**Background**

A distribution centre moves mixed goods on self-driving pallet vehicles. Closed cartons, open-topped cartons and small packs arrive together, and people now sort them by hand. The customer wants an overhead picking robot on a gantry above the vehicles' field. We build such plant to order, about 12 a year. It is premium equipment: uptime counts for more than price.

**Goals**

- Lift 10 kg of any kind of goods: closed cartons up to 600 × 400 × 300 mm, open-topped cartons 300 to 400 mm across, and packs 50 to 200 mm wide.
- A change of kind costs no waiting time, and two kinds can be handled at once at opposite ends of the field.
- Each kind can be picked anywhere in a field of 2.2 × 2.7 m, whose longer side is crossed in 4 s.
- Pick goods 150 to 300 mm high from vehicle decks 300 mm above the floor. At least one way of gripping must also lift a 300 mm carton straight off the floor.
- Carry a 300 mm carton over loads 750 mm high.
- Set it on a conveyor 600 mm high, whose middle is 0.9 m to the side of the carriage's middle.
- Place within 5 mm.

**Constraints**

- Bay: 5.5 × 7 m with the arms parked, and 4 m high. The roof can't carry load.
- Vehicles enter between floor supports at least 3.6 m apart.
- Dry hall with carton dust; 400 V three-phase supply.
- Tools fit ISO 9409-1-50-4-M6. Safety follows ISO 10218-1.
- On an emergency stop or a power failure no arm may sink and no load may fall.
- A failed drive is exchanged on site within four hours.

The maker is a machinery builder with machining, cutting, forming, welding, finishing and assembly, and with regional suppliers for castings, extrusions, forgings, plastics, printing, electronics and standard drive components.

# The design

**Three kinds of goods, two places at once**

One arm with a tool changer can't handle two kinds at the same time. Two arms would still leave one of them changing tools. So I take three arms, each with its own tool: six suction cups for closed cartons, a two-finger claw for packs, and a side clamp for open cartons.

Hung on one bridge, two arms swung opposite ways reach places about 2.0 m apart, but the field is 2.7 m long. Two bridges solve that for the claw and either of the other arms. A third would need more girders and drives and take runway length from the others. The front bridge carries suction and clamp, the rear one the claw. Each bridge travels 3.0 m while the other gives way. The front trolleys have 2.5 m each and the claw's 2.96 m.

**A gantry that stands on the floor**

Four columns stand 4.5 m apart across the field, with 4.1 m between their feet. They are 180 mm square tube with a 5 mm wall. The worst push comes when the front bridge hits its end dampers. With both trolleys and their loads it weighs about 900 kg, so at 1 m/s it brings 450 J to two dampers of 390 J. At about 7 kN each, a column takes 3.5 kN at the top: 3,500 × 2,960 / 198,700 = 52 MPa. I leave out diagonal braces to keep the sides open; the sway that follows counts against the 5 mm for placing.

Girders are I-beams 260 mm deep, welded from flats. One trolley with its arm and load is about 150 kg, shared by two girders. Even two such trolleys at mid-span, plus the girder's own weight, bend it by only about 0.4 mm. The front bridge has a third girder 670 mm ahead, which lengthens its stance on the runway to 1,590 mm and carries its drives.

At twelve cells a year, saws, laser and welding suit all this steelwork. Welded beams aren't straight enough for profile rails, and milling 6 m beams is dear. Rails and racks therefore lie on 3 mm of epoxy, poured under an aligned bar. The rails serve as drilling jigs for their flanges. A runway rack's threads are blind, so its M6 screws float in 9 mm holes under large washers.

Each gear motor gives 510 N at its pinion, and a bridge has two: 1,020 / 900 = 1.13 m/s². Crossing 2.7 m at 1 m/s then takes 2.7 + 0.9 = 3.6 s. Peak thrust is about three times that.

**Down to the deck, and back over the loads**

A plain vertical mast would have to stand over every target. I want the conveyor beside the field too, so each arm has a swivel (±170°), a swing (±35°) and an extending boom, then roll, pitch and turn at the wrist.

For 900 mm of stroke, a single stage needs tubes 450 mm longer than two stages do. To carry as high, the gantry would rise from 3.63 to 4.08 m, through the ceiling. Trimmed to 750 mm of stroke it would fit, but a carton lifted off the floor would then only just reach the top of the 750 mm loads. I choose two stages of 450 mm in aluminium tubes of 90, 75 and 60 mm. They are drawn tube, sawn and drilled in a jig.

The clamp arm's tubes are 150 mm longer. Without that its jaws would stop 275 mm above the floor and catch only the top 25 mm of a carton standing there. With it they can go down to 125 mm.

A telescopic ball screw inside the tubes drives both stages. At 1.8 Nm and 8 mm lead the servo gives about 1,200 N, which is 600 N at the tool. Load, tool, wrist and sliding tube weigh about 31 kg, or 304 N. A belt links motor and screw, so the screw has a brake of its own in case the belt breaks.

Drawn tubes vary more than the guides may. Each acetal guide is therefore two angles on a peelable shim, set to 0.05 mm of play a side. Fully out, the guides overlap by 286 and 231 mm. At the cups that makes 0.1/286 × 1,730 + 0.1/231 × 1,257, or about ±1.2 mm.

**Two joint sizes for fifteen axes**

The swing of the clamp arm sets the large joint. Fully out at 35°, load, tool and wrist are 26 kg at 1.27 m: 324 Nm. The rest of the boom brings it to about 410 Nm, and a level tool to about 490. A frameless motor of 4.2 Nm on a 160:1 strain wave reducer gives 4.2 × 160 × 0.75 = 500 Nm, and 750 at peak. Swivels use the same unit, so there are six.

The nine wrist joints are smaller: 60 Nm rated, 107 peak. Holding the loaded clamp level takes about 87 Nm, and the suction tool with a 300 mm high carton about 100 Nm, too much to sustain. The controller keeps loaded tools within 30° of plumb, where it is half that.

The link that a joint's output carries sits on it in a recess. On a large joint six M8 screws hold by friction: 6 × 24 kN × 0.15 × 0.036 m = 780 Nm, only 4% over the peak. That takes class 10.9, which the parts list must still name, and a guessed friction. So the two diamond pins that back them up have to be worked out for the full 750 Nm. The pins are pressed into the loose link, so no pressing force goes through a reducer's bearing.

Housings, shields and caps are turned from 6061, and most links are milled. Covers are printed in nylon, as no mould pays at this volume.

**The grips**

The cups stand on 310 × 440 mm centres. Six seal on a 600 × 400 carton and four on a 400 × 300. At 0.6 bar, four cups with a 58 mm mouth pull about 630 N against 98 N of load. The claw's linkage gives at least 215 N a pad, about three times what rubber needs for 10 kg. It closes to under 50 mm and opens to 221 mm. The clamp's pads run from 276 to 426 mm apart with 400 N, over five times what rubber needs.

**Leads that cross moving joints**

Bridge and trolley supplies roll in energy chains. Hoses loop freely round each swivel, and a small chain in a trunk or duct beside each boom takes the wrist leads across the stroke. Roll passes power on to pitch, and pitch to turn, through their hollow shafts. The swivel loops are meant to have slack for the full ±170°, which has to be tried at both ends. A tie on the suction arm and stop rings on the other two keep it from creeping down the boom: the clips alone would let a hose slide, as their eyes are 28 mm wide and it is 24 mm thick.

**Putting it up and keeping it running**

Columns and runways come first, then epoxy beds, rails, bridges and trolleys. Joints are closed and tested on the bench. The telescope is built up with its shims peeled to fit. Each arm is built up from its carriage plate down to the tool, covers included, and then hung whole under its trolley. Hoses and leads come last. A failed joint comes off as a unit, with one or two plugs to part.

**Check against the brief**

- 10 kg of each kind: met by the sums above; grip on real goods to be tested.
- No wait for a change of kind: met where no bridge or trolley is in another's way, as no tool is changed. At the same spot it is missed: one bridge must first shift about 0.7 m to let the other in, which takes 2 × √(0.7 / 1.13) = 1.6 s. Between suction and clamp, one trolley must make way for the other. The controller puts a pick elsewhere in between, to use that time. Two kinds at opposite ends: met with the claw at the rear end and either front arm at the front end. The other way round it is missed, as the bridges can't pass each other. It is also missed for suction with clamp, which share a bridge and reach only about 2.0 m apart. A cure would take more arms on each bridge, so I ask the buyer: when two kinds are handled at once, can the packs be at the rear end, and can closed and open cartons take turns? And may a change of kind at one spot cost such a wait?
- Field: missed until the front arms' limits below are worked out, as it takes some lean. Hanging plumb, the three arms share about 2.0 × 2.3 m, and a lean of up to 0.25 m covers the rest. Crossing: met, 3.6 s.
- Decks at 300 mm: met, as the lowest goods there reach up to 450 mm. The open claw ends at 326 mm, the cups at 297 mm.
- Carton off the floor: met by the clamp.
- Over 750 mm loads: met. The lowest carton, in the clamp and gripped as far down as its sensor allows, hangs at 838 mm.
- Conveyor: missed until the same limits are worked out. Without them the reach is 1.02 m at worst, with the suction arm.
- Placing within 5 mm: to be tested. Play takes ±1.2 mm. Column sway and the bend of a loaded, leaning boom come on top, and have to be worked out first.
- Bay: met, about 4.9 × 6.2 m and 3.63 m high. Entry: met, 4.1 m. Roof: met, it carries nothing.
- Tool flange: met, with four M6 and a 6 mm pin on a 50 mm circle round a 31.5 mm recess. 400 V: met for the gantry drives, missed for the arms until the cabinet that makes their 48 V and 24 V is designed, with its supplies, battery, fuses and cooling. Dust and ISO 10218-1: to be tested.
- Stop and power failure: met, but for a carton on the suction cups in a mains failure: missed until the cabinet is designed with its battery. Brakes hold every arm and jaw: 5 × 160 = 800 Nm against 490 at a swing, 1.5 × 100 = 150 against 100 at a wrist, 2 against 0.8 on a screw. The vacuum stays on in a stop. In a mains failure the suction pump would stop and drop its carton, so the battery carries its 24 V rail until the carton has been taken off by hand. I allow four hours for that, as for an exchange, and the instructions put it before any other work under the arms. Pump, three cameras and carton sensor draw 100 + 9 + 1 = 110 W, which makes 440 Wh. A battery of 24 V and 40 Ah holds 960 Wh, and so lasts even when a third is lost to age. The pump is set to run on when the fieldbus falls silent.
- Exchange in four hours: to be tested. Uptime: not shown, as the life of reducers, screws, guides and hoses isn't worked out yet. Price: not costed.

These weak spots stay open. The diamond pins on the large joints' outputs have yet to be worked out. The swing has only 10 Nm in hand with a level tool, and about 50 at the 30° that the controller allows, so the arm must be weighed before release. The rotary arm joints have no hard stops and rely on safety-rated soft limits, still to be proven with the controller. The two front arms can lean into each other's space, and the suction hose may touch the clamp's carriage when their trolleys are less than 650 mm apart. That can't stay, as a crash could shake a load loose: safety-rated limits must keep both arms and the hose clear, and what this costs in reach has to be worked out. The claw's loop passes the right runway by about 5 mm, too little for a loose hose: it needs a guide, or its trolley a shorter run.

The model that follows has neither the front arms' limits nor the cabinet yet. It can't be released before both are worked out, the other weak spots are closed and the buyer has agreed.

design.py (build123d, millimetres) builds the pieces and their assembly, and ends with product, the parts list, where each made piece names the folder of its shop programs. Part 1 of 6:

FILE: design.py
"""Overhead picking robot: a steel gantry, two bridges, three trolleys and three telescoping arms with their own tools."""

import functools
import math
from collections import defaultdict
from types import SimpleNamespace as Sizes

from build123d import *


# ------------------------------------------------------------------ gantry
SPAN = 4500  # runway to runway
COLUMN, COLUMN_WALL = 180, 5
COLUMN_Y = (0, -5640)
# Each foot is bolted to the slab by four M20 anchors; only their holes are drawn
FOOT, FOOT_T, ANCHOR_AT = 400, 25, 160
CAP_W, CAP_L, CAP_T = 200, 280, 15
GUSSET_W, GUSSET_H, PLATE_T = 90, 400, 10
FLANGE_W, FLANGE_T, WEB_T = 150, 10, 6  # the I-beams are welded from three flats
RUNWAY_Z, RUNWAY_H, RUNWAY_L, RUNWAY_END = 3000, 200, 6000, 190
RAIL_W, RAIL_H, GUIDE_H, BLOCK_W, BLOCK_L, BLOCK_PITCH = 23, 22, 40, 48, 84, 35  # size 25 profile rail
RAIL_GRIP, BLOCK_THREAD = 13, 8  # under the screw heads of rails and racks; depth of a block's M6
BED_T = 3  # rails and racks lie on epoxy that is poured under an aligned master bar, after welding
# Rails (holes at 60) and racks (holes at 125) are butted from stock lengths; each is drawn as one, with the holes that take screws
RUNWAY_RAIL = Sizes(start=30, length=5880, first=60, pitch=120, count=49)
RUNWAY_RACK = Sizes(start=100, length=5900, first=138, pitch=375, count=16)
GIRDER_RAIL = Sizes(start=830, length=3300, first=30, pitch=120, count=28)
GIRDER_RACK = Sizes(start=900, length=3220, first=110, pitch=375, count=9)
RACK_W, RACK_H, RACK_X, RACK_THREAD = 24, 22, 50, 14  # module 2, drawn to its pitch line
RACK_HOLE, RACK_WASHER_T = 9, 1.6  # a runway rack's M6 screws float in the flange, under large washers
PINION_R, PINION_HUB, MESH_GAP, MESH_SET = 42, 18, 0.2, 1.5  # module 2, 42 teeth: a key passes it to the gearbox's screws; the mesh is set so far each way
RUNWAY_TOP = RUNWAY_Z + RUNWAY_H
GIRDER_Z, GIRDER_H = RUNWAY_TOP + BED_T + GUIDE_H, 260
GIRDER_TOP = GIRDER_Z + GIRDER_H
SHOE_Z = GIRDER_TOP + BED_T + GUIDE_H
GAUGE = 920  # between the two girders that carry a trolley
FRONT_Y, REAR_Y, LEAD_Y = -2350, -410, -3480  # middles of the two girder pairs; the leading girder
TRUCK, TRUCK_WALL, TRUCK_H, TRUCK_BOX, TRUCK_BOX_H = 100, 8, 160, 60, 100
GIRDER_L = SPAN - TRUCK
TIE, TIE_X, TIE_Z, KNEE = 100, (750, 4180), {"front": 3370, "rear": 3435}, 300
BUFFER_D, BUFFER_L, BUFFER_Z = 25, 60, 48
DAMPER_D, DAMPER_L, DAMPER_STROKE, DAMPER_NUT_T = 25, 130, 40, 8  # M25 x 1.5; rails and racks run on past its stroke
STOP_W, STOP_H, STOP_T = 80, 130, 20
BRIDGE_TRAVEL, REAR_SPARE = 3000, 10
DRIVE_Y, DRIVE_X = 145, 83  # bridge pinion from its girder; inner face of its bracket
DRIVE_Z = RUNWAY_TOP + BED_T + RACK_H + MESH_GAP + PINION_R
FEED_Y, BRIDGE_FEED_D, FEED_D, FEED_LEAD_D, FEED_GLAND = 66, 30, 22, 18, 25  # the bridge's supply, from its girder; its energy chain; a trolley's chain, cable and gland
TROUGH_X, TROUGH_Y, TROUGH_H, TROUGH_T = (-235, -35), (-3350, -400), 50, 1.5  # behind the left runway
LANES, RUNWAY_CHAIN_R, GIRDER_CHAIN_R = {"front": -205, "rear": -150}, 150, 90
CHAIN_LOW = RUNWAY_Z + FLANGE_T + TROUGH_T + BRIDGE_FEED_D / 2
TOW_L, TOW_T, TOW_Z = 240, 6, CHAIN_LOW + 2 * RUNWAY_CHAIN_R - BRIDGE_FEED_D / 2
FENCE_X, FENCE_H, FENCE_T = (700, 4100), 25, 3  # keeps the trolleys' chains on the girder's ledge
TROLLEY_FEED_X, TROLLEY_FEED_Z = -40, GIRDER_Z + FLANGE_T + FEED_D / 2 + 2 * GIRDER_CHAIN_R
STRIP, STRIP_W, STRIP_T, STRIP_Z = Sizes(start=600, length=3300, first=150, pitch=250, count=13), 40, 3, 100  # on the leading girder's face
STRIP_HOLE = 6.5  # wide, under the M5 button heads
CONDUIT, CONDUIT_D, CONDUIT_Y = Sizes(first=900, pitch=450, count=7), 20, -FLANGE_W / 2 - 15  # along that girder's lower edge
GEARBOX, GEARBOX_T, GEARBOX_PITCH, GEARBOX_PILOT, GEAR_MOTOR_L = 110, 100, 70, 56, 230
SHAFT_D, SHAFT_TAIL, CROSS_PIN = 25, 118, 8
SHAFT_REACH = {"short": 63, "long": 173, "bridge": 530}  # gearbox face to the end of the pinion's hub

# ------------------------------------------------------------------ trolleys
TROLLEY_W, TROLLEY_RUN = 240, (1000, 3960)
END_FACE, END_BOTTOM, SHOE_END = GAUGE / 2 - FLANGE_W / 2 - 10, GIRDER_Z + 5, GAUGE / 2 + 35
BEND_R, BLOCK_X = 12, 75
BEAM_W, BEAM_H, BEAM_Z = 150, 100, 3270
HANGER_L, HANGER_T, HANGER_TOP, HANGER_SCREW = 220, 15, 3360, 90
CARRIAGE_W, CARRIAGE_T, CARRIAGE_Z = 330, 30, 3085
PINION_Y = -GAUGE / 2 + FLANGE_W / 2 + MESH_GAP + PINION_R
SHELF_Z = GIRDER_Z - BED_T + PINION_HUB - SHAFT_REACH["short"]
SHELF_BLOCK, ABSORBER_L, JUNCTION_X = (-212, -172), 130, 128

# ------------------------------------------------------------------ rotary joints: depths behind the output face
LARGE = Sizes(name="Large", unit="strain wave reducer unit size 40, 160:1, with crossed roller bearing", ratio=160, r=80, pilot=63.5, out=46, race=52,
              cup=24, teeth=43, flange=33, joint=45, spline=66, spline_r=62, flex=50, stator=68, air=42, hub=33, stack=24, room=68, brake=53,
              flange_r=72, flange_screw=6, flange_count=12, out_r=36, out_screw=8, out_count=6, out_turn=0, out_depth=18, cap_r=74, lead_r=59,
              dowel=8, dowel_turn=30, board_d=130, board_screw_r=46, board_turn=30, bush=8, bush_bore=6.6, lead=6)
SMALL = Sizes(name="Small", unit="strain wave reducer unit size 20, 100:1, with crossed roller bearing", ratio=100, r=46.5, pilot=36, out=23, race=28,
              cup=17, teeth=33, flange=28, joint=38, spline=46, spline_r=33.5, flex=25, stator=34, air=20, hub=15, stack=20, room=36, brake=35,
              flange_r=41, flange_screw=5, flange_count=8, out_r=16, out_screw=6, out_count=4, out_turn=45, out_depth=13, cap_r=41, lead_r=30,
              dowel=6, dowel_turn=90, board_d=70, board_screw_r=31, board_turn=60, bush=5.5, bush_bore=4.2, lead=3.5)
ROTOR_D, ROTOR_BORE, TUBE_D = 17, 12, 10
BEARING_D, BEARING_W = 26, 5  # 6803
TIGHT, BOND = 0.01, 0.04  # a bearing seat's interference, and the gap for retaining compound, on the diameter
PRESS, SLIP = 0.04, 0.02  # interference of a hub that carries torque; play of a ring or dowel that slides in
WAVE_PRESS, WAVE_SPACER_T = 0.02, 2.5  # the wave generator is pressed on by itself, up to a spacer ring
BEARING_SEAT, SHAFT_SEAT, WAVE_SPRING_T = (BEARING_D - TIGHT) / 2, ROTOR_D + TIGHT, 0.6
DOWEL_L = {6: 16, 8: 20}  # half of it is pressed in, into a hole reamed SLIP under
BRAKE_T, SPACER_T, BOARD_T, BOARD_BORE, READ_GAP = 12, 5.5, 1.6, 9, 1.4
MOTOR_TRACK_R, OUTPUT_TRACK_R = 18.4, 8.2  # between the master and the nonius track of each encoder ring
LEAD_ANGLE, BRAKE_LEAD_ANGLE, BRAKE_LEAD_R = 90, 210, 28
EDGE_PADS, CENTRE_PADS, LARGE_PADS = 29, 8.5, 36  # radii on the driver boards at which the supply comes and goes
BUS_X, BUS_Y = 5.5, -27.5  # their two bus sockets
GAP_PAD = ((-29, 29), (26, 44))  # under the large board's transistors
CORE_D, LEAD_D, HOSE_BORE_D = 5, 7, 6  # 2 x 1.5 mm2 with the bus for a wrist, 2 x 2.5 mm2 with the bus for a large joint; air hose
JOURNAL_BORE, INLET_D, COUPLER_D = 16, 10, 10  # sockets of a large and a small joint; the plug on a lead that leaves by a hollow shaft
SPLINE_GAP = 0.2  # behind the circular spline: the reducer seats on its flange alone
PROUD, SEAT = 3, 2  # the output stands so far out of its bearing, and so deep in the link that it drives
for j in (LARGE, SMALL):
    j.wall = j.spline + 1.5 + BEARING_W
    j.rear = j.wall + j.stack + 4
    j.brake_at = j.rear + 5
    j.board = j.brake_at + BRAKE_T + SPACER_T
    j.length = j.board + (14 if j is LARGE else 13)
JOURNAL_D, JOURNAL_BEARING, JOURNAL_W = 25, 37, 7  # 6805
COVER_SCREW_AT, COVER_SEAT, COVER_WALL = 55, 4, 2.5
MOUNT, MOUNT_H = 53.8, 20  # square spigot on the caps of the roll and turn joints

# ------------------------------------------------------------------ arms: x along the swing axis, z up the boom
SWIVEL_R, SWIVEL_BORE, SWIVEL_SCREW_R = 96, 82, 89
YOKE_DROP, YOKE_T, YOKE_W, CHEEK_T = 135, 26, 100, 16
YOKE_GAP = (LARGE.length + 2 - SEAT) / 2  # half the room between the cheeks
YOKE_TOP = YOKE_DROP + SEAT
SWING_FACE = YOKE_GAP + SEAT
RING_X, RING_T, RING_R = SWING_FACE - LARGE.flange, 20, 83
YOKE_COVER_X, YOKE_COVER_R, BARREL_R = 94, 66, 90
BOOM, BOOM_WALL, BOOM_R, MIDDLE, SLIDER, SLIDER_R = 90, 3, 6, 75, 60, 5  # three drawn tubes, one in the other
HEAD_TOP, BELT_Z, POCKET_Z, MOTOR_Z, LEDGE_Z, BOOM_Z, SPIGOT_Z = -86, -106, -117, -125, -139, -146, -173
MOTOR_Y, MOTOR_FRAME, MOTOR_L, MOTOR_NOSE, MOTOR_PLUG_Z = 80, 60, 130, 112, -239
MIDDLE_Z, SLIDER_Z, BOOM_END, MIDDLE_END, SLIDER_END = -184, -262, -915, -938, -960
STAGE = 450  # each tube runs so far out of the next: 900 at the tool, which then reaches a carton on the floor
LONGER = 150  # the clamp arm's tubes are so much longer
SCREW_D, SLEEVE_D, SCREW_LEAD, PULLEY_R, BELT_W = 20, 32, 8, 15.4, 15  # telescopic ball screw; HTD 5M, 20 teeth
BELT_SET = 0.8  # the motor shifts so far each way, to tension the belt
GUIDE_L, GUIDE_PLAY, MOUTH_T = 30, 0.05, 5  # greased acetal guides, set by their shims to so much play a side
GUIDE_SHIM, GUIDE_SLIT = 0.5, 2  # each guide is two angles, parted at two corners, on a laminated shim that is peeled to suit the tubes
HEAD_HOLE, TIP_HOLE = 10.2, 5.7  # in guides and shims, over the heads or tips of their M5 screws, with room for the setting
PAD_T, STROKE_STOP_L, STROKE_STOP_T = 5, 30, 4
CHAIN_D, CHAIN_R, CHAIN_Y = 15, 35, 57.5  # a boom's energy chain stands as a loop in its trunk or duct
ROLL_TO_PITCH, WRIST_T, WRIST_PLATE_T, WRIST_W = 88, 14, 16, 64
WRIST_RING_X = MOUNT / 2
PITCH_FACE = WRIST_RING_X + SMALL.flange
WRIST_CHEEK_X = PITCH_FACE - SEAT
TURN_TOP = -69
HAND_X, SHELF_TOP = 120, -75  # the claw arm's turn joint stands beside its pitch joint
TOOL_FLANGE_T, TOOL_FLANGE_TURN = 18, 22.5  # ISO 9409-1-50-4-M6
CLIP_W, CLIP_WALL, CLIP_LUG, HOSE_D = 18, 8, 8, 24
TRUNK_H, TRUNK_TOP, TRUNK_WALL, DUCT_H, DUCT_TOP, DUCT_PITCH = 25, -330, 2, 46, -405, 24  # both are as wide as the boom
DUCT_HOSE_D, DUCT_HOSE_X, DUCT_HOSE_Y = 16, 8, 11 - BOOM / 2 - DUCT_H  # the suction arm's hose, where it enters the duct
HOSE_TIE_Z, HOSE_TIE_W, HOSE_TIE_SLOT = DUCT_TOP - 7, 5, 2.5  # a cable tie through two slots holds it there
STOP_RING_D, STOP_RING_L = 32, 6  # split rings, clamped on the claw and clamp arms' hoses on both sides of the upper clip
SKIRT_END, SKIRT_SEAT = -320, 3.5  # the suction arm's head cover runs on down its boom
RETRACTED = -SLIDER_END + SMALL.length + ROLL_TO_PITCH
SWIVEL_RANGE, SWING_RANGE, PITCH_RANGE = 170, 35, 100  # with the full 10 kg, the controller keeps the tool within 30 degrees of plumb

# x: along the girders; the other places are measured along the trolley; angles and extension (of one stage) as the arm stands
# chain_turn puts the chain on its side of the boom; eye: where the collar holds the tool's hose; stalk: the post that carries that eye
SUCTION = Sizes(name="suction", bridge="front", x=2022, plate=(-215, 115), swivel_y=-50, hanger_y=-50, camera=(0, 92), drop=0, longer=0, lane=16,
                heading=-18, swing=-28, extension=10, flip=0, yaw=10, motor_turn=0, shaft="short", chain_turn=180, eye=(38, 84, -45), stalk=(56, 75))
CLAW = Sizes(name="claw", bridge="rear", x=1725, plate=(-640, 60), swivel_y=-510, hanger_y=-120, camera=(-110, 40), drop=50, longer=0, lane=42,
             heading=49, swing=-15, extension=22, flip=180, yaw=23, motor_turn=90, shaft="long", chain_turn=0, eye=(105, -5, -25), stalk=(100, 15))
CLAMP = Sizes(name="clamp", bridge="front", x=3416, plate=(-850, 250), swivel_y=-150, hanger_y=-150, camera=(0, 200), drop=90, longer=LONGER, lane=42,
              heading=60, swing=24, extension=130, flip=180, yaw=0, motor_turn=-90, shaft="long", chain_turn=0, eye=(-74, -50, 120), stalk=(-68, -31))

# ------------------------------------------------------------------ tools: z = 0 is the tool flange's face
TOOL_PLATE_R, TOOL_PLATE_T, POST_AT, POST_L, MID_T, DECK_T = 60, 12, 34, 100, 5, 8
MID_Z = -TOOL_PLATE_T - POST_L
DECK_Z = MID_Z - MID_T - POST_L
BAR, BAR_L, CUP_X, CUP_PITCH, DECK_SCREW_X = 30, 390, 155, 220, 50  # ISO 3394 cartons: six cups seal on 600 x 400, four on 400 x 300
BAR_Z = DECK_Z - DECK_T - BAR / 2
STEM_BLOCK_H, STEM_D, STEM_SPRING_L, STEM_COLLAR, CUP_TRAVEL = 50, 12, 34, 12, 12
BAR_WALL, BRACE_SPACER_L, BRACE_T = 3, 60, 4
CLAW_NECK_R, CLAW_NECK_L, CLAW_TOP_T, CLAW_PLATE_T = 55, 45, 16, 5
OUTER_PIVOT, INNER_PIVOT, LINK_L, LINK_T, LINK_OPEN = (55, -95), (23, -175), 125, 5, 52
FINGER_T, LINK_Y, CLAW_GAP = 30, 15.3, 20.6
DRIVE_PIN_X, TAIL_OPEN, CLAW_STROKE, CLAW_CASE = 19, 29, 38, (-200, -123)
CROSSHEAD_Z = OUTER_PIVOT[1] - (OUTER_PIVOT[0] - DRIVE_PIN_X) * math.tan(math.radians(TAIL_OPEN))
CLAW_PIN_D, CLIP_T = 8, 0.7
PAD_FACE, FINGER_END, CLAW_PAD_L, CLAW_PAD_T = -43, -220, 105, 12  # from the finger's upper pin
POST_R, POST_BORE, CLAMP_POST_L, HUB_R, HUB_T = 40, 31, 100, 75, 25
CLAMP_TOP = -CLAMP_POST_L - HUB_T
CLAMP_W, CLAMP_PLATE_T, ROD_Z, ROD_Y, ROD_D, ROD_L, ROD_SOCKET = 90, 5, -170, 28, 16, 260, 12
JAW_X, JAW_T, JAW_END, JAW_PAD = 200, 25, -325, (190, 55)
ROD_BLOCK, BUSHING_L = (20, 130), 37  # a ball bushing at each end of the block, on each rod
JAW_RANGE = (ROD_BLOCK[1] - JAW_X, ROD_BLOCK[0] + ROD_L - JAW_X)

UP, DOWN, RIGHT, LEFT, BACK, FRONT = (0, 0, 1), (0, 0, -1), (1, 0, 0), (-1, 0, 0), (0, 1, 0), (0, -1, 0)
CLEARANCE = {3: 3.4, 4: 4.5, 5: 5.5, 6: 6.6, 8: 9, 10: 11}
COUNTERBORE = {3: 6.5, 4: 8, 5: 10, 6: 11, 8: 15}
CUT = Mode.SUBTRACT


# ------------------------------------------------------------------ features
def facing(way, points):
    """Places of holes and screws on a face that looks that way."""
    return [Plane(point, z_dir=way).location for point in points]


def polar(r, angle, z=0):
    return r * math.cos(math.radians(angle)), r * math.sin(math.radians(angle)), z


def circle_of(r, count, z, turn=0):
    return [polar(r, turn + 360 * k / count, z) for k in range(count)]


def square_of(half_x, half_y, z):
    return [(a * half_x, b * half_y, z) for a in (-1, 1) for b in (-1, 1)]


def moved(frame, spots):
    return [frame * spot for spot in spots]


def sunk(spots, depth):
    return [spot * Pos(0, 0, -depth) for spot in spots]


def far_side(spots, thickness):
    return [spot * Pos(0, 0, -thickness) * Rot(180, 0, 0) for spot in spots]


def four_sides(half, z, along=(0,)):
    return [Rot(0, 0, turn) * spot for turn in (0, 90, 180, 270) for spot in facing(RIGHT, [(half, a, z) for a in along])]


def holes(spots, d, depth):
    """Plain, reamed or tapped holes; threads stand at their major diameter."""
    add([spot * Solid.make_cylinder(d / 2, depth, Plane.XY.offset(-depth)) for spot in spots], mode=CUT)


def screw_holes(spots, size, depth, seat=0):
    holes(spots, CLEARANCE[size], depth)
    if seat:
        holes(spots, COUNTERBORE[size], seat)


def dowel_holes(spots, d):
    """Reamed for dowels that are pressed in."""
    holes(spots, d - SLIP, DOWEL_L[d] / 2 + 0.5)


def dowel_seats(spots, d, depth=None):
    """Reamed in the piece that slides onto the dowels at those spots."""
    holes([spot * Rot(180, 0, 0) for spot in spots], d + SLIP, depth or DOWEL_L[d] / 2 + 1)


def glands(ports):
    """A bought box's cable glands: (spot, largest cable)."""
    for spot, d in ports:
        ring(d / 2 + 0.1, d / 2 + 3, 0, GLAND_L, at=spot)


def outline(points):
    """A polygon in the open sketch; a third number rounds that corner."""
    Polygon(*[point[:2] for point in points], align=None)
    for x, y, *radius in points:
        if radius:
            fillet(vertices().sort_by_distance((x, y, 0))[0], radius[0])


def slab(plane, points, thickness, mode=Mode.ADD):
    with BuildSketch(plane) as sketch:
        outline(points)
    extrude(sketch.sketch, thickness, dir=plane.z_dir, mode=mode)


def block(x, y, z, r=0, mode=Mode.ADD):
    """A block between those limits, with its upright edges rounded."""
    with BuildSketch(Plane.XY.offset(z[0])) as sketch:
        with Locations((sum(x) / 2, sum(y) / 2)):
            RectangleRounded(x[1] - x[0], y[1] - y[0], r) if r else Rectangle(x[1] - x[0], y[1] - y[0])
    extrude(sketch.sketch, z[1] - z[0], dir=UP, mode=mode)


def both(half):
    return -half, half


def turned(points, mode=Mode.ADD, at=Location()):
    """Revolves (radius, z) about z; a third number chamfers that corner."""
    corners = []
    for k, (r, z, *size) in enumerate(points):
        for other in (points[k - 1], points[(k + 1) % len(points)]) if size else (None,):
            step = size[0] / math.dist(other[:2], (r, z)) if other else 0
            corners.append((r + step * (other[0] - r), 0, z + step * (other[1] - z)) if other else (r, 0, z))
    add(at * Solid.revolve(Face(Wire.make_polygon(corners)), 360, Axis.Z), mode=mode)


def ring(inner, outer, z0, z1, mode=Mode.ADD, at=Location()):
    turned([(inner, z0), (outer, z0), (outer, z1), (inner, z1)], mode, at)


def seat(spot, d, depth, lead_in=0.5):
    """A bore that takes a pilot or a bearing, with its lead-in."""
    turned([(0, 0), (d / 2 + lead_in, 0), (d / 2, -lead_in), (d / 2, -depth), (0, -depth)], CUT, spot)


def box_section(w, h, wall, r, z):
    block(both(w / 2), both(h / 2), z, r)
    block(both(w / 2 - wall), both(h / 2 - wall), z, r - wall, CUT)


def eased(rows, count=12):
    """Rows at even steps, on curves that pass through the given ones and never overshoot them."""
    steps = [math.hypot(b[0] - a[0], max(abs(v - u) for u, v in zip(a[1:5], b[1:5]))) for a, b in zip(rows, rows[1:])]
    rates = [[(v - u) / h for u, v in zip(a, b)] for a, b, h in zip(rows, rows[1:], steps)]
    slopes = [rates[0], *([2 * p * q / (p + q) if p * q > 0 else 0 for p, q in zip(a, b)] for a, b in zip(rates, rates[1:])), rates[-1]]
    out = []
    for i in range(count):
        s, k = i * sum(steps) / (count - 1), 0
        while k < len(steps) - 1 and s > steps[k]:
            s, k = s - steps[k], k + 1
        t, h = s / steps[k], steps[k]
        out.append([(1 + 2 * t) * (1 - t) ** 2 * a + t * (1 - t) ** 2 * h * p + t * t * (3 - 2 * t) * b + t * t * (t - 1) * h * q
                    for a, b, p, q in zip(rows[k], rows[k + 1], slopes[k], slopes[k + 1])])
    return out


def flowing(rows, wall=0, ends=(0, 0)):
    """Lofts rows (z, x0, x1, y0, y1, corner radius) from the top down. With wall: the room inside, whose ends move in by ends."""
    rows = [list(row) for row in rows]
    rows[0][0], rows[-1][0] = rows[0][0] - ends[0], rows[-1][0] + ends[1]
    sections = []
    for z, x0, x1, y0, y1, r in eased(rows):
        w, h = x1 - x0 - 2 * wall, y1 - y0 - 2 * wall
        with BuildSketch(Plane(((x0 + x1) / 2, (y0 + y1) / 2, z))) as sketch:
            RectangleRounded(w, h, min(r - wall, min(w, h) / 2 - 1))
        sections.append(sketch.sketch.face())
    loft(sections)


def barrel(r, x, edge):
    """A drum about x with rounded rims."""
    with BuildSketch() as sketch:
        outline([(x[0], 0), (x[1], 0), (x[1], r, edge), (x[0], r, edge)])
    revolve(sketch.sketch, Axis.X)


def bosses(spots, length=40):
    """Leaves screw bosses standing in a cover's room; spots lie on the metal that takes the screws."""
    holes(sunk(spots, -length), 13, length)


def boss_holes(spots, length=40):
    screw_holes(sunk(spots, -length), 4, length, length - COVER_SEAT)


def half(side):
    split(bisect_by=Plane((0, side * 0.2, 0), z_dir=(0, side, 0)), keep=Keep.TOP)


# ------------------------------------------------------------------ hole patterns that two pieces share
def stations(track, start=0):
    return [start + track.first + k * track.pitch for k in range(track.count)]


def track_spots(track, z=RAIL_GRIP):
    return facing(UP, [(x, 0, z) for x in stations(track)])


def flange_spots(j, thickness=0):
    return facing(UP, circle_of(j.flange_r, j.flange_count, thickness - j.flange, 180 / j.flange_count))


def output_spots(j, z=0):
    return facing(UP, circle_of(j.out_r, j.out_count, z, j.out_turn))


def output_dowels(j):
    """On the link's face, looking into the joint's output ring; x points away from the pilot's middle."""
    return [Rot(0, 0, j.dowel_turn + turn) * Pos(j.out_r, 0, 0) * FLIP for turn in (0, 180)]


def cap_spots(j, depth):
    return facing(DOWN, [polar(j.cap_r, angle, -depth) for angle in (65, 115, 245, 295)])


def board_spots(j, depth):
    return facing(DOWN, circle_of(j.board_screw_r, 3, -depth, j.board_turn))


def lead_spot(j, depth):
    return facing(DOWN, [polar(j.lead_r, LEAD_ANGLE, -depth)])


FLIP = Rot(180, 0, 0)
SWING_AT = Pos(SWING_FACE, 0, 0) * Rot(0, 90, 0)  # the swing joint in the yoke
PITCH_AT = Pos(PITCH_FACE, 0, 0) * Rot(0, 90, 0)  # the pitch joint in the wrist
ROLL_AT = Pos(0, 0, ROLL_TO_PITCH) * FLIP
TURN_AT = Pos(0, 0, TURN_TOP - SMALL.length) * Rot(0, 180, 0)
HAND_AT = Pos(HAND_X, 0, SHELF_TOP - SMALL.flange) * Rot(0, 180, 0)

CAP_SCREWS = facing(DOWN, square_of(50, 115, 0))
BLOCK_SCREWS = facing(UP, square_of(BLOCK_PITCH / 2, BLOCK_PITCH / 2, 0))
GEARBOX_SCREWS = facing(UP, square_of(GEARBOX_PITCH / 2, GEARBOX_PITCH / 2, 0))
TRUCK_BUFFER = facing(FRONT, [(0, -TRUCK / 2, 60)])
STOP_BUFFER = facing(UP, [(0, BUFFER_Z, STOP_T)])
SHOE_BLOCKS = [Pos(x, GAUGE / 2, SHOE_Z) for x in both(BLOCK_X)]
HANGER_SCREWS = facing(DOWN, square_of(BEAM_W / 2 + HANGER_T / 2, HANGER_SCREW, 0))
SHELF_SCREWS = facing(UP, [(x, sum(SHELF_BLOCK) / 2, 0) for x in (-45, 0, 45)])
BRIDGE_BOX_AT = Pos(300, WEB_T / 2, GIRDER_H / 2) * Rot(-90, 0, 90)  # a junction box on the girder's web
JUNCTION_SCREWS = facing(DOWN, [(0, y, 0) for y in both(25)])
GLAND_L = 14
PORTS = {"feed": ((0, -15, 70), UP, 22), "top": ((0, 20, 70), UP, 12), "back": ((0, 65, 44), BACK, BRIDGE_FEED_D), "front": ((0, -65, 40), FRONT, 22), "camera": ((-17, 65, 13), BACK, 4),
         "earth": ((17, 65, 13), BACK, 4), "hose": ((30, 0, 40), RIGHT, 24), "fore": ((30, -42, 40), RIGHT, 10), "aft": ((30, 42, 40), RIGHT, 10)}  # a junction box's glands
EARTH_AT, LUG_L = Pos(17, 135, 0) * Rot(0, 0, -90), 18  # the earth lug beside a junction box
SUPPLY_Y, SUPPLY_TOP, SUPPLY_FEEDS, SUPPLY_EARTH_X = -COLUMN / 2 - 45, 1500, (-40, 0), 50
COLUMN_EARTH_AT = Plane((0, -COLUMN / 2, 1580), x_dir=RIGHT, z_dir=FRONT).location
CAMERA_SCREWS = facing(UP, [(x, 0, 0) for x in both(22.5)])
SUPPLY_SCREWS = facing(FRONT, [(0, -COLUMN / 2, z) for z in (1280, 1520)])
SWIVEL_SCREWS = facing(UP, circle_of(SWIVEL_SCREW_R, 6, 0, 30))
YOKE_SCREWS = facing(RIGHT, [(YOKE_GAP, y, YOKE_TOP - YOKE_T / 2) for y in (-26, -9, 9, 26)])
YOKE_DOWELS = facing(RIGHT, [(YOKE_GAP, y, YOKE_TOP - YOKE_T / 2) for y in both(42)])
YOKE_COVER_SCREWS = facing(RIGHT, [(YOKE_GAP + CHEEK_T, y, 0) for y in both(29)])
RING_SCREWS = facing(RIGHT, [(RING_X, y, z) for y in both(30) for z in (HEAD_TOP - 12, LEDGE_Z + 12)])
RING_DOWELS = facing(RIGHT, [(RING_X, y, (HEAD_TOP + LEDGE_Z) / 2) for y in both(30)])
MOTOR_SCREWS = facing(UP, [(x, y + MOTOR_Y, z) for x, y, z in circle_of(35, 4, MOTOR_Z, 45)])  # 60 frame: 70 bolt circle, 50 pilot
BOOM_SCREWS = four_sides(BOOM / 2, (BOOM_Z + SPIGOT_Z) / 2, (-26, 0, 26))
HEAD_COVER_SCREWS = {1: facing(BACK, [(x, MOTOR_NOSE, HEAD_TOP - 23) for x in both(12)]), -1: facing(FRONT, [(x, -BOOM / 2, HEAD_TOP - 26) for x in (-25, 5)])}
SKIRT_SCREW = facing(FRONT, [(0, -BOOM / 2, SKIRT_END + 20)])
STOP_Z = MIDDLE_Z - GUIDE_L - STAGE
STROKE_STOP_SCREWS = facing(RIGHT, [(BOOM / 2, y, STOP_Z - STROKE_STOP_L / 2) for y in both(14)])
CARRIER_TOP, NUT_D, NUT_Z = SPIGOT_Z - PAD_T, 56, (-244, -192)  # the first stage's nut, which also carries the sleeve
SLEEVE_NUT_D, SLEEVE_NUT_Z, SLEEVE_FLANGE_Z, SLEEVE_FLANGE_T = 44, -300, SLIDER_Z + 4, 8  # the second stage's nut
NUT_SCREWS = facing(UP, circle_of(22, 4, NUT_Z[1], 45))
SLEEVE_NUT_SCREWS = facing(DOWN, circle_of(28, 4, SLEEVE_FLANGE_Z, 45))
MIDDLE_SCREWS = four_sides(MIDDLE / 2, MIDDLE_Z - GUIDE_L / 2, (23,))
CARRIER_SCREWS = four_sides(SLIDER / 2, SLIDER_Z - GUIDE_L / 2, (11.5,))
SCREW_BRAKE_Z, SCREW_BRAKE_T = SPIGOT_Z + 17, 15
SCREW_BRAKE_SCREWS = facing(DOWN, circle_of(25, 3, SCREW_BRAKE_Z, 30))
SCREW_BRAKE_LEAD = facing(BACK, [(13, BOOM / 2, SCREW_BRAKE_Z - 8)])
SLEEVE_SCREWS = [*facing(BACK, [(0, SMALL.r, -COVER_SCREW_AT)]), *facing(FRONT, [(0, -SMALL.r, -COVER_SCREW_AT)])]
WRIST_TOP = ROLL_TO_PITCH + SEAT
WRIST_CHEEK_SCREWS = facing(RIGHT, [(WRIST_CHEEK_X, y, WRIST_TOP - WRIST_PLATE_T / 2) for y in (-22, 0, 22)])
WRIST_CHEEK_DOWELS, ELBOW_DOWELS = (facing(RIGHT, [(x, y, WRIST_TOP - WRIST_PLATE_T / 2) for y in both(11)]) for x in (WRIST_CHEEK_X, WRIST_RING_X))
WRIST_RING_SCREWS = facing(RIGHT, [(WRIST_RING_X, y, TURN_TOP + MOUNT_H / 2) for y in (-17, 0, 17)])
ELBOW_SCREWS = facing(RIGHT, [(WRIST_RING_X, y, WRIST_TOP - WRIST_PLATE_T / 2) for y in both(26)])
CHEEK_COVER_SCREWS = facing(RIGHT, [(WRIST_CHEEK_X + WRIST_T, y, z) for y, z in ((-18, 45), (18, 45))])
SHELL_SCREWS = facing(BACK, [(PITCH_FACE - COVER_SCREW_AT, SMALL.r, 0), (0, SMALL.r, TURN_TOP - SMALL.length + COVER_SCREW_AT)])
ELBOW_COVER_SCREWS = SHELL_SCREWS[:1]
LID_Z = 50
LID_SCREWS = facing(UP, circle_of(52, 3, LID_Z, 0))
TOOL_SCREWS = facing(DOWN, circle_of(25, 4, 0, 45))
TOOL_DOWEL = facing(DOWN, [(25, 0, 0)])
POSTS = facing(DOWN, square_of(POST_AT, POST_AT, 0))
TROLLEY_FEED_AT = facing(FRONT, [(-TROLLEY_FEED_X, END_FACE - PLATE_T, TROLLEY_FEED_Z)])[0]
BAR_Y = (-CUP_PITCH, 0, CUP_PITCH)
DECK_SCREWS = facing(DOWN, [(x, y, 0) for x in both(DECK_SCREW_X) for y in BAR_Y])
PUMP_SCREWS = facing(DOWN, [(0, y, 0) for y in both(40)])
CLAW_NECK_SCREWS = facing(DOWN, square_of(43, 13, -CLAW_NECK_L))
CLAW_SIDE_SCREWS = facing(BACK, [(x, CLAW_GAP, -CLAW_NECK_L - CLAW_TOP_T / 2) for x in both(25)])
CLAW_CASE_SCREWS = facing(BACK, [(0, CLAW_GAP, z) for z in (-145, -190)])
HUB_SCREWS = facing(DOWN, circle_of(35.5, 4, 0, 45))
CLAMP_BLOCK_SCREWS = facing(BACK, [(x, CLAMP_W / 2, CLAMP_TOP - 7) for x in both(38)])
ROD_BLOCK_SCREWS = facing(BACK, [(x, CLAMP_W / 2, ROD_Z + 21) for x in (ROD_BLOCK[0] + 12, ROD_BLOCK[1] - 12)])
JAW_SIDE_SCREWS = facing(BACK, [(JAW_X + JAW_T / 2, CLAMP_W / 2, z) for z in (ROD_Z + 18, ROD_Z - 18)])
JAW_ROD_SCREWS = facing(RIGHT, [(JAW_X, y, ROD_Z) for y in (-ROD_Y, 0, ROD_Y)])
JAW_PAD_SCREWS = facing(RIGHT, [(JAW_X, y, JAW_END + JAW_PAD[1] / 2) for y in both(ROD_Y)])
JAW_DRIVE_SCREWS = facing(RIGHT, [(ROD_BLOCK[0], 0, ROD_Z + z) for z in both(20)])
SENSOR_SCREWS = facing(FRONT, [(x, -CLAMP_W / 2 - CLAMP_PLATE_T, ROD_Z) for x in both(18)])
TOOL_BOX_SCREWS = facing(DOWN, [(-58, y, CLAMP_TOP) for y in both(12)])
HALF_TURN = Rot(0, 0, 180)


def across(spots):
    """The same spots, and their likes on the face that looks to the front."""
    return [*spots, *facing(FRONT, [(spot.position.X, -spot.position.Y, spot.position.Z) for spot in spots])]


# ------------------------------------------------------------------ gantry pieces
def column(supply):
    with BuildPart() as part:
        box_section(COLUMN, COLUMN, COLUMN_WALL, 10, (FOOT_T, RUNWAY_Z - CAP_T))
        if supply:
            holes([*SUPPLY_SCREWS, COLUMN_EARTH_AT], 5, COLUMN_WALL)
    return part.part


def make_column():
    return column(False)


def make_supply_column():
    return column(True)


def make_column_foot():
    with BuildPart() as part:
        block(both(FOOT / 2), both(FOOT / 2), (0, FOOT_T), 20)
        holes(facing(UP, [*square_of(ANCHOR_AT, ANCHOR_AT, FOOT_T), (0, 0, FOOT_T)]), 26, FOOT_T)  # anchors, and the column's vent
    return part.part


def make_column_cap():
    with BuildPart() as part:
        block(both(CAP_W / 2), both(CAP_L / 2), (0, CAP_T), 10)
        screw_holes(CAP_SCREWS, 10, CAP_T)
    return part.part


def make_column_gusset():
    with BuildPart() as part:
        slab(Plane.XY.offset(-PLATE_T / 2), [(0, 0), (GUSSET_W, 0), (GUSSET_W, 20), (12, GUSSET_H), (0, GUSSET_H)], PLATE_T)
    return part.part


def flat_bar(length, width, thickness, tapped=(), size=6):
    with BuildPart() as part:
        block((0, length), both(width / 2), both(thickness / 2))
        if tapped:
            holes(facing(UP, [(x, y, thickness / 2) for x, y in tapped]), size, thickness)
    return part.part


def make_runway_top_flange():
    """Like the girders' top flanges, it is drilled after welding, through the rail that it will carry"""
    with BuildPart() as part:
        add(flat_bar(RUNWAY_L, FLANGE_W, FLANGE_T, [(x, 0) for x in stations(RUNWAY_RAIL, RUNWAY_RAIL.start)]))
        holes(facing(UP, [(x, RACK_X, FLANGE_T / 2) for x in stations(RUNWAY_RACK, RUNWAY_RACK.start)]), RACK_HOLE, FLANGE_T)
    return part.part


def make_runway_bottom_flange():
    return flat_bar(RUNWAY_L, FLANGE_W, FLANGE_T, [(RUNWAY_END - y - s.position.Y, s.position.X) for y in COLUMN_Y for s in CAP_SCREWS], 10)


def make_runway_web():
    return flat_bar(RUNWAY_L, RUNWAY_H - 2 * FLANGE_T, WEB_T)


def make_girder_flange():
    return flat_bar(GIRDER_L, FLANGE_W, FLANGE_T)


def make_girder_rail_flange():
    return flat_bar(GIRDER_L, FLANGE_W, FLANGE_T, [(x, 0) for x in stations(GIRDER_RAIL, GIRDER_RAIL.start - TRUCK / 2)])


def make_girder_rack_flange():
    return flat_bar(GIRDER_L, FLANGE_W, FLANGE_T, [(x, FLANGE_W / 2 - RACK_H / 2 - 2) for x in stations(GIRDER_RACK, GIRDER_RACK.start - TRUCK / 2)])


def make_girder_web():
    return flat_bar(GIRDER_L, GIRDER_H - 2 * FLANGE_T, WEB_T)


def make_lead_web():
    return flat_bar(GIRDER_L, GIRDER_H - 2 * FLANGE_T, WEB_T, [(x, STRIP_Z - GIRDER_H / 2) for x in stations(STRIP, STRIP.start - TRUCK / 2)], 5)


def make_face_strip():
    with BuildPart() as part:
        add(flat_bar(STRIP.length, STRIP_W, STRIP_T))
        holes(track_spots(STRIP, STRIP_T / 2), STRIP_HOLE, STRIP_T)
    return part.part


def make_conduit_clip():
    """Driven onto the flange's edge; z runs along the girder, and the origin is the conduit's middle."""
    edge = -FLANGE_W / 2 - CONDUIT_Y
    with BuildPart() as part:
        block((CONDUIT_D / 2, edge + 18), both(FLANGE_T / 2 + 1.5), both(10))
        ring(0, CONDUIT_D / 2 + 2, -10, 10)
        block((edge, edge + 18), both(FLANGE_T / 2), both(10), mode=CUT)
        ring(0, CONDUIT_D / 2 + 0.1, -10, 10, CUT)
    return part.part


def make_chain_fence():
    return flat_bar(FENCE_X[1] - FENCE_X[0], FENCE_H, FENCE_T)


TROUGH_R, TROUGH_L = 2, (TROUGH_Y[1] - TROUGH_Y[0]) / 2  # it is butted from two lengths


def make_chain_trough():
    """Lies on the runway's outer ledge; z runs along it."""
    (x0, x1), t = TROUGH_X, TROUGH_T
    with BuildPart() as part:
        slab(Plane.XY, [(x0, TROUGH_H), (x0, 0, TROUGH_R + t), (x1, 0, TROUGH_R + t), (x1, TROUGH_H), (x1 - t, TROUGH_H), (x1 - t, t, TROUGH_R), (x0 + t, t, TROUGH_R), (x0 + t, TROUGH_H)], TROUGH_L)
    return part.part


def tow_arm(lane):
    """Welded to a left truck: the moving end of the bridge's chain is strapped to it through two slots."""
    root, tip, near = -TRUCK / 2 - TRUCK_BOX, lane - 32, -TRUCK_BOX / 2 + 6
    with BuildPart() as part:
        slab(Plane.XY, [(root, near), (root, TOW_L + near, 8), (tip, TOW_L + near, 8), (tip, TOW_L + near - 70, 8), (root - 25, near, 8)], TOW_T)
        for x in both(BRIDGE_FEED_D / 2 + 4):
            block((lane + x - 4, lane + x + 4), (TOW_L + near - 50, TOW_L + near - 20), (0, TOW_T), 2, CUT)
    return part.part


def make_front_tow_arm():
    return tow_arm(LANES["front"])


def make_rear_tow_arm():
    return tow_arm(LANES["rear"])


def make_girder_box_web():
    with BuildPart() as part:
        add(make_girder_web())
        screw_holes(facing(UP, [(spot.position.X, 0, WEB_T / 2) for spot in moved(BRIDGE_BOX_AT, JUNCTION_SCREWS)]), 4, WEB_T)
        earth = (BRIDGE_BOX_AT * EARTH_AT).position
        holes([Pos(earth.X, earth.Z - GIRDER_H / 2, WEB_T / 2)], 5, WEB_T)
    return part.part


def tie(centres):
    with BuildPart() as part:
        box_section(TIE, TIE, 4, 8, (0, centres - WEB_T))
        holes(facing(BACK, [(0, TIE / 2, centres / 2)]), 7, 4)  # vent
    return part.part


def make_girder_tie():
    return tie(GAUGE)


def make_lead_tie():
    return tie(FRONT_Y - GAUGE / 2 - LEAD_Y)


def make_tie_knee():
    with BuildPart() as part:
        slab(Plane.XY.offset(-PLATE_T / 2), [(0, 0), (KNEE, 0), (KNEE, 20), (20, KNEE), (0, KNEE)], PLATE_T)
    return part.part


def make_truck_foot():
    with BuildPart() as part:
        block((-TRUCK / 2 - TRUCK_BOX, TRUCK / 2), both(TRUCK / 2), (0, PLATE_T), 3)
        screw_holes(sunk(BLOCK_SCREWS, -PLATE_T), 6, PLATE_T)
    return part.part


def truck_post(thread):
    with BuildPart() as part:
        box_section(TRUCK, TRUCK, TRUCK_WALL, 2 * TRUCK_WALL, (PLATE_T, PLATE_T + TRUCK_H))
        holes([*TRUCK_BUFFER, *moved(HALF_TURN, TRUCK_BUFFER)], thread, TRUCK_WALL)
    return part.part


def make_truck_post():
    return truck_post(8)


def make_damper_post():
    """Faces the other bridge; the damper is screwed through both walls."""
    return truck_post(DAMPER_D)


def make_truck_stiffener():
    with BuildPart() as part:
        box_section(TRUCK_BOX, TRUCK_BOX, 3, 6, (0, TRUCK_BOX_H))
    return part.part


def make_end_stop():
    with BuildPart() as part:
        slab(Plane.XY, [(-STOP_W / 2, 0), (STOP_W / 2, 0), (STOP_W / 2, STOP_H, 15), (-STOP_W / 2, STOP_H, 15)], STOP_T)
        holes(STOP_BUFFER, DAMPER_D, STOP_T)
    return part.part


def gearbox_holes(frame, thickness):
    """Slots, along which the pinion is set into its rack."""
    with BuildSketch(Plane(frame)) as slots:
        SlotCenterToCenter(2 * MESH_SET, GEARBOX_PILOT + 0.5, rotation=90)
        with GridLocations(GEARBOX_PITCH, GEARBOX_PITCH, 2, 2):
            SlotCenterToCenter(2 * MESH_SET, CLEARANCE[8], rotation=90)
    extrude(slots.sketch, thickness, dir=UP, mode=CUT)


def make_drive_bracket():
    """Stands in the girder's side; its origin is the pinion shaft, x points away from the web."""
    web, edge, low, high = WEB_T / 2 - DRIVE_Y, FLANGE_W / 2 + 2 - DRIVE_Y, GIRDER_Z + FLANGE_T - DRIVE_Z, GIRDER_TOP - FLANGE_T - DRIVE_Z
    with BuildPart() as part:
        slab(Plane.XY, [(web + 8, low), (edge, low), (edge, -55, 5), (55, -55, 10), (55, 60, 10), (edge - 10, high), (web + 8, high), (web, high - 8), (web, low + 8)], PLATE_T)
        gearbox_holes(Location(), PLATE_T)
        holes([Pos(FEED_Y - DRIVE_Y, GIRDER_Z + GIRDER_H / 2 - DRIVE_Z, PLATE_T)], BRIDGE_FEED_D + 10, PLATE_T)
    return part.part


def pinion_shaft(reach):
    with BuildPart() as part:
        ring(0, SHAFT_D / 2, -SHAFT_TAIL, reach)
        holes(facing(BACK, [(0, SHAFT_D / 2, z) for z in (PINION_HUB / 2 - SHAFT_TAIL, reach - PINION_HUB / 2)]), CROSS_PIN, SHAFT_D)
    return part.part


def make_short_pinion_shaft():
    return pinion_shaft(SHAFT_REACH["short"])


def make_long_pinion_shaft():
    return pinion_shaft(SHAFT_REACH["long"])


def make_bridge_pinion_shaft():
    return pinion_shaft(SHAFT_REACH["bridge"])


RAIL_SECTION = [(RAIL_W / 2, 0), (RAIL_W / 2, 10), (RAIL_W / 2 - 3, 12), (RAIL_W / 2 - 3, 15), (RAIL_W / 2, 17), (RAIL_W / 2, RAIL_H)]


def symmetric(side):
    return [*side, *[(-x, *rest) for x, *rest in reversed(side)]]


def rail(track):
    with BuildPart() as part:
        slab(Plane.YZ, symmetric(RAIL_SECTION), track.length)
        screw_holes(facing(UP, [(x, 0, RAIL_H) for x in stations(track)]), 6, RAIL_H, RAIL_H - RAIL_GRIP)
    return part.part


def make_runway_rail():
    return rail(RUNWAY_RAIL)

def make_girder_rail():
    return rail(GIRDER_RAIL)


def make_guide_block():
    """Its origin is the middle of its top face."""
    with BuildPart() as part:
        block(both(BLOCK_L / 2), both(BLOCK_W / 2), (5.5 - GUIDE_H, 0), 2)
        slab(Plane.YZ.offset(-BLOCK_L / 2), symmetric([(y + 0.04, z - GUIDE_H + 0.02) for y, z in RAIL_SECTION]), BLOCK_L, CUT)
        holes(BLOCK_SCREWS, 6, BLOCK_THREAD)
    return part.part


RACK_THREADS = facing(DOWN, [(x, 0, 0) for x in stations(RUNWAY_RACK)])


def make_runway_rack():
    """Tapped from beneath, so that its teeth stay whole."""
    with BuildPart() as part:
        block((0, RUNWAY_RACK.length), both(RACK_W / 2), (0, RACK_H))
        holes(RACK_THREADS, 6, RACK_THREAD)
    return part.part


def bed(track, width, hole=CLEARANCE[6]):
    with BuildPart() as part:
        block((0, track.length), both(width / 2), (-BED_T, 0))
        holes(track_spots(track, 0), hole, BED_T)
    return part.part


def make_runway_rail_bed():
    return bed(RUNWAY_RAIL, RAIL_W)


def make_runway_rack_bed():
    return bed(RUNWAY_RACK, RACK_W, RACK_HOLE)


def make_rack_washer():
    return bearing_ring(6.4, 18, RACK_WASHER_T)


def make_girder_rail_bed():
    return bed(GIRDER_RAIL, RAIL_W)


def make_girder_rack_bed():
    return bed(GIRDER_RACK, RACK_H - 6)  # stays behind the teeth, so that the pinion's tips pass under the flange


def make_girder_rack():
    with BuildPart() as part:
        block((0, GIRDER_RACK.length), (2 - RACK_H / 2, RACK_H / 2 + 2), (-RACK_W, 0))
        screw_holes(facing(DOWN, [(x, 0, -RACK_W) for x in stations(GIRDER_RACK)]), 6, RACK_W, RACK_W - RAIL_GRIP)
    return part.part


def make_pinion():
    """Its origin is the end of its hub."""
    with BuildPart() as part:
        turned([(SHAFT_D / 2 + 0.02, 0), (20, 0), (20, -PINION_HUB), (PINION_R, -PINION_HUB, 1), (PINION_R, -PINION_HUB - RACK_W, 1), (SHAFT_D / 2 + 0.02, -PINION_HUB - RACK_W)])
        holes(facing(BACK, [(0, 20, -PINION_HUB / 2)]), CROSS_PIN - SLIP, 40)
    return part.part


def make_gear_motor():
    """Right-angle gearbox with a ribbed servo motor along x and a fan cowl; z = 0 is its mounting face."""
    axis, start, r = Pos(0, 0, -57) * Rot(0, 90, 0), GEARBOX / 2, GEARBOX / 2
    end = start + GEAR_MOTOR_L
    with BuildPart() as part:
        block(both(GEARBOX / 2), both(GEARBOX / 2), (-GEARBOX_T, 0), 10)
        ring(0, GEARBOX_PILOT / 2, 0, 3)
        turned([(0, start), (42, start), (42, start + 14), (r - 2, start + 14), (r - 2, start + 28), (r - 9, start + 28), (r - 9, end - 70),
                (r, end - 70), (r, end - 14), (r - 5, end - 4), (r - 13, end), (0, end)], at=axis)
        with BuildSketch(Plane(axis).offset(start + 28)) as ribs:
            with PolarLocations(r - 6, 16):
                Rectangle(9, 3)
        extrude(ribs.sketch, GEAR_MOTOR_L - 98)
        with BuildSketch(Plane(axis).offset(end)) as grille:
            with PolarLocations(27, 12):
                Rectangle(22, 5)
        extrude(grille.sketch, -4, mode=CUT)
        ring(0, 20.05, -GEARBOX_T, 3, CUT)
        holes(GEARBOX_SCREWS, 8, 20)
    return part.part


def make_gear_motor_output():
    with BuildPart() as part:
        ring(SHAFT_D / 2 + 0.02, 20, -SHAFT_TAIL, 3)
        holes(facing(BACK, [(0, 20, PINION_HUB / 2 - SHAFT_TAIL)]), CROSS_PIN - SLIP, 40)
    return part.part


def make_flange_bearing():
    with BuildPart() as part:
        block(both(47.5), both(47.5), (-16, 0), 12)
        turned([(0, -16), (33, -16), (30, -28), (0, -28)])
        ring(0, 17.05, -28, 0, CUT)
        holes(GEARBOX_SCREWS, 8, 16)
    return part.part


def make_flange_bearing_insert():
    with BuildPart() as part:
        ring(SHAFT_D / 2 + SLIP, 17, -34, -2)
    return part.part


def buffer(length, stud):
    with BuildPart() as part:
        r = BUFFER_D / 2
        turned([(0, -stud), (4, -stud), (4, 0), (r, 0), (r, 0.55 * length), (5, 0.55 * length), (5, length - 12), (r - 2, length - 12), (r - 2, length, 2), (0, length)])
    return part.part


def make_buffer():
    return buffer(BUFFER_L, 10)


def make_shock_absorber():
    return buffer(ABSORBER_L, 14)


DAMPER_NOSE = BUFFER_L - DAMPER_STROKE - 8


def make_damper():
    """z = 0 is the face of what it is screwed through."""
    r, head = DAMPER_D / 2, DAMPER_NOSE + DAMPER_STROKE
    with BuildPart() as part:
        turned([(0, DAMPER_NOSE - DAMPER_L), (r, DAMPER_NOSE - DAMPER_L, 1), (r, DAMPER_NOSE), (4, DAMPER_NOSE), (4, head), (10.5, head), (10.5, BUFFER_L, 1), (0, BUFFER_L)])
    return part.part


def make_damper_nut():
    with BuildPart() as part:
        with BuildSketch():
            RegularPolygon(16, 6, major_radius=False)
            Circle(DAMPER_D / 2, mode=CUT)
        extrude(amount=DAMPER_NUT_T)
    return part.part


def make_supply_box():
    """On the near left column: the cabinet's cables plug in underneath."""
    with BuildPart() as part:
        block(both(75), (-COLUMN / 2 - 90, -COLUMN / 2), (1300, SUPPLY_TOP), 6)
        block(both(40), (-COLUMN / 2 - 4, -COLUMN / 2), (1265, 1535))
        for x in (-56, -24, 24, 56):
            ring(9, 14, 1275, 1300, at=Pos(x, -COLUMN / 2 - 50, 0))
        glands([*[(Pos(x, SUPPLY_Y, SUPPLY_TOP), BRIDGE_FEED_D) for x in SUPPLY_FEEDS], (Pos(SUPPLY_EARTH_X, SUPPLY_Y, SUPPLY_TOP), 4)])
        screw_holes(sunk(SUPPLY_SCREWS, -4), 5, 4)
        holes(facing(FRONT, [(0, -COLUMN / 2 - 90, 1440)]), 22.3, 30)
    return part.part


def make_earth_lug():
    with BuildPart() as part:
        ring(0, 5, 0, 1)
        block((0, 9), both(2.5), (0, 1))
        ring(0, 3, 8, LUG_L, at=Pos(0, 0, 3) * Rot(0, 90, 0))
        holes([Pos(0, 0, 1)], 5.3, 1)
    return part.part


def make_stop_button():
    with BuildPart() as part:
        turned([(0, -28), (11.1, -28), (11.1, 0), (15, 0), (15, 16), (20, 18), (20, 30, 4), (0, 30)])
    return part.part


# ------------------------------------------------------------------ trolley pieces
def make_trolley_end_plate():
    """Bent over at the top into a shoe that lies on two guide blocks."""
    shoe = SHOE_Z
    with BuildPart() as part:
        slab(Plane.YZ.offset(-TROLLEY_W / 2), [(END_FACE - PLATE_T, END_BOTTOM), (END_FACE, END_BOTTOM), (END_FACE, shoe, BEND_R), (SHOE_END, shoe),
                                                (SHOE_END, shoe + PLATE_T), (END_FACE - PLATE_T, shoe + PLATE_T, BEND_R + PLATE_T)], TROLLEY_W)
        for place in SHOE_BLOCKS:
            screw_holes(moved(place, sunk(BLOCK_SCREWS, -PLATE_T)), 6, PLATE_T)
        holes([TROLLEY_FEED_AT], FEED_GLAND, PLATE_T)
    return part.part


def make_feed_gland():
    """Grips the trolley's feed, and so tows its chain"""
    with BuildPart() as part:
        with BuildSketch():
            RegularPolygon(16, 6, major_radius=False)
        extrude(amount=20)
        ring(0, FEED_GLAND / 2, -PLATE_T, 0)
        ring(0, FEED_LEAD_D / 2 + 0.1, -PLATE_T, 20, CUT)
    return part.part


def make_trolley_beam():
    with BuildPart() as part:
        box_section(BEAM_W, BEAM_H, 4, 8, both(END_FACE - PLATE_T))
        holes(facing(BACK, [(0, BEAM_H / 2, 0)]), 7, 4)  # vent
    return part.part


def make_hanger():
    height = HANGER_TOP - CARRIAGE_Z - CARRIAGE_T
    with BuildPart() as part:
        slab(Plane.XY, symmetric([(HANGER_L / 2, 0), (HANGER_L / 2, height - 10, 20)]), HANGER_T)
        block(both(HANGER_SCREW - 18), (-30, BEAM_Z - CARRIAGE_Z - CARRIAGE_T - 10), (0, HANGER_T), 20, CUT)  # the swivel joint stands in this arch
        holes(facing(FRONT, [(x, 0, HANGER_T / 2) for x in both(HANGER_SCREW)]), 8, 20)
    return part.part


def make_drive_shelf():
    with BuildPart() as part:
        block(both(60), (PINION_Y - GEARBOX / 2, SHELF_BLOCK[1]), (0, PLATE_T), 8)
        gearbox_holes(Pos(0, PINION_Y, 0), PLATE_T)
        screw_holes(sunk(SHELF_SCREWS, -PLATE_T), 8, PLATE_T)
    return part.part


SHELF_BLOCK_H = SHELF_Z - CARRIAGE_Z - CARRIAGE_T


def make_shelf_block():
    with BuildPart() as part:
        block(both(60), SHELF_BLOCK, (0, SHELF_BLOCK_H))
        screw_holes(sunk(SHELF_SCREWS, -SHELF_BLOCK_H), 8, SHELF_BLOCK_H)
    return part.part
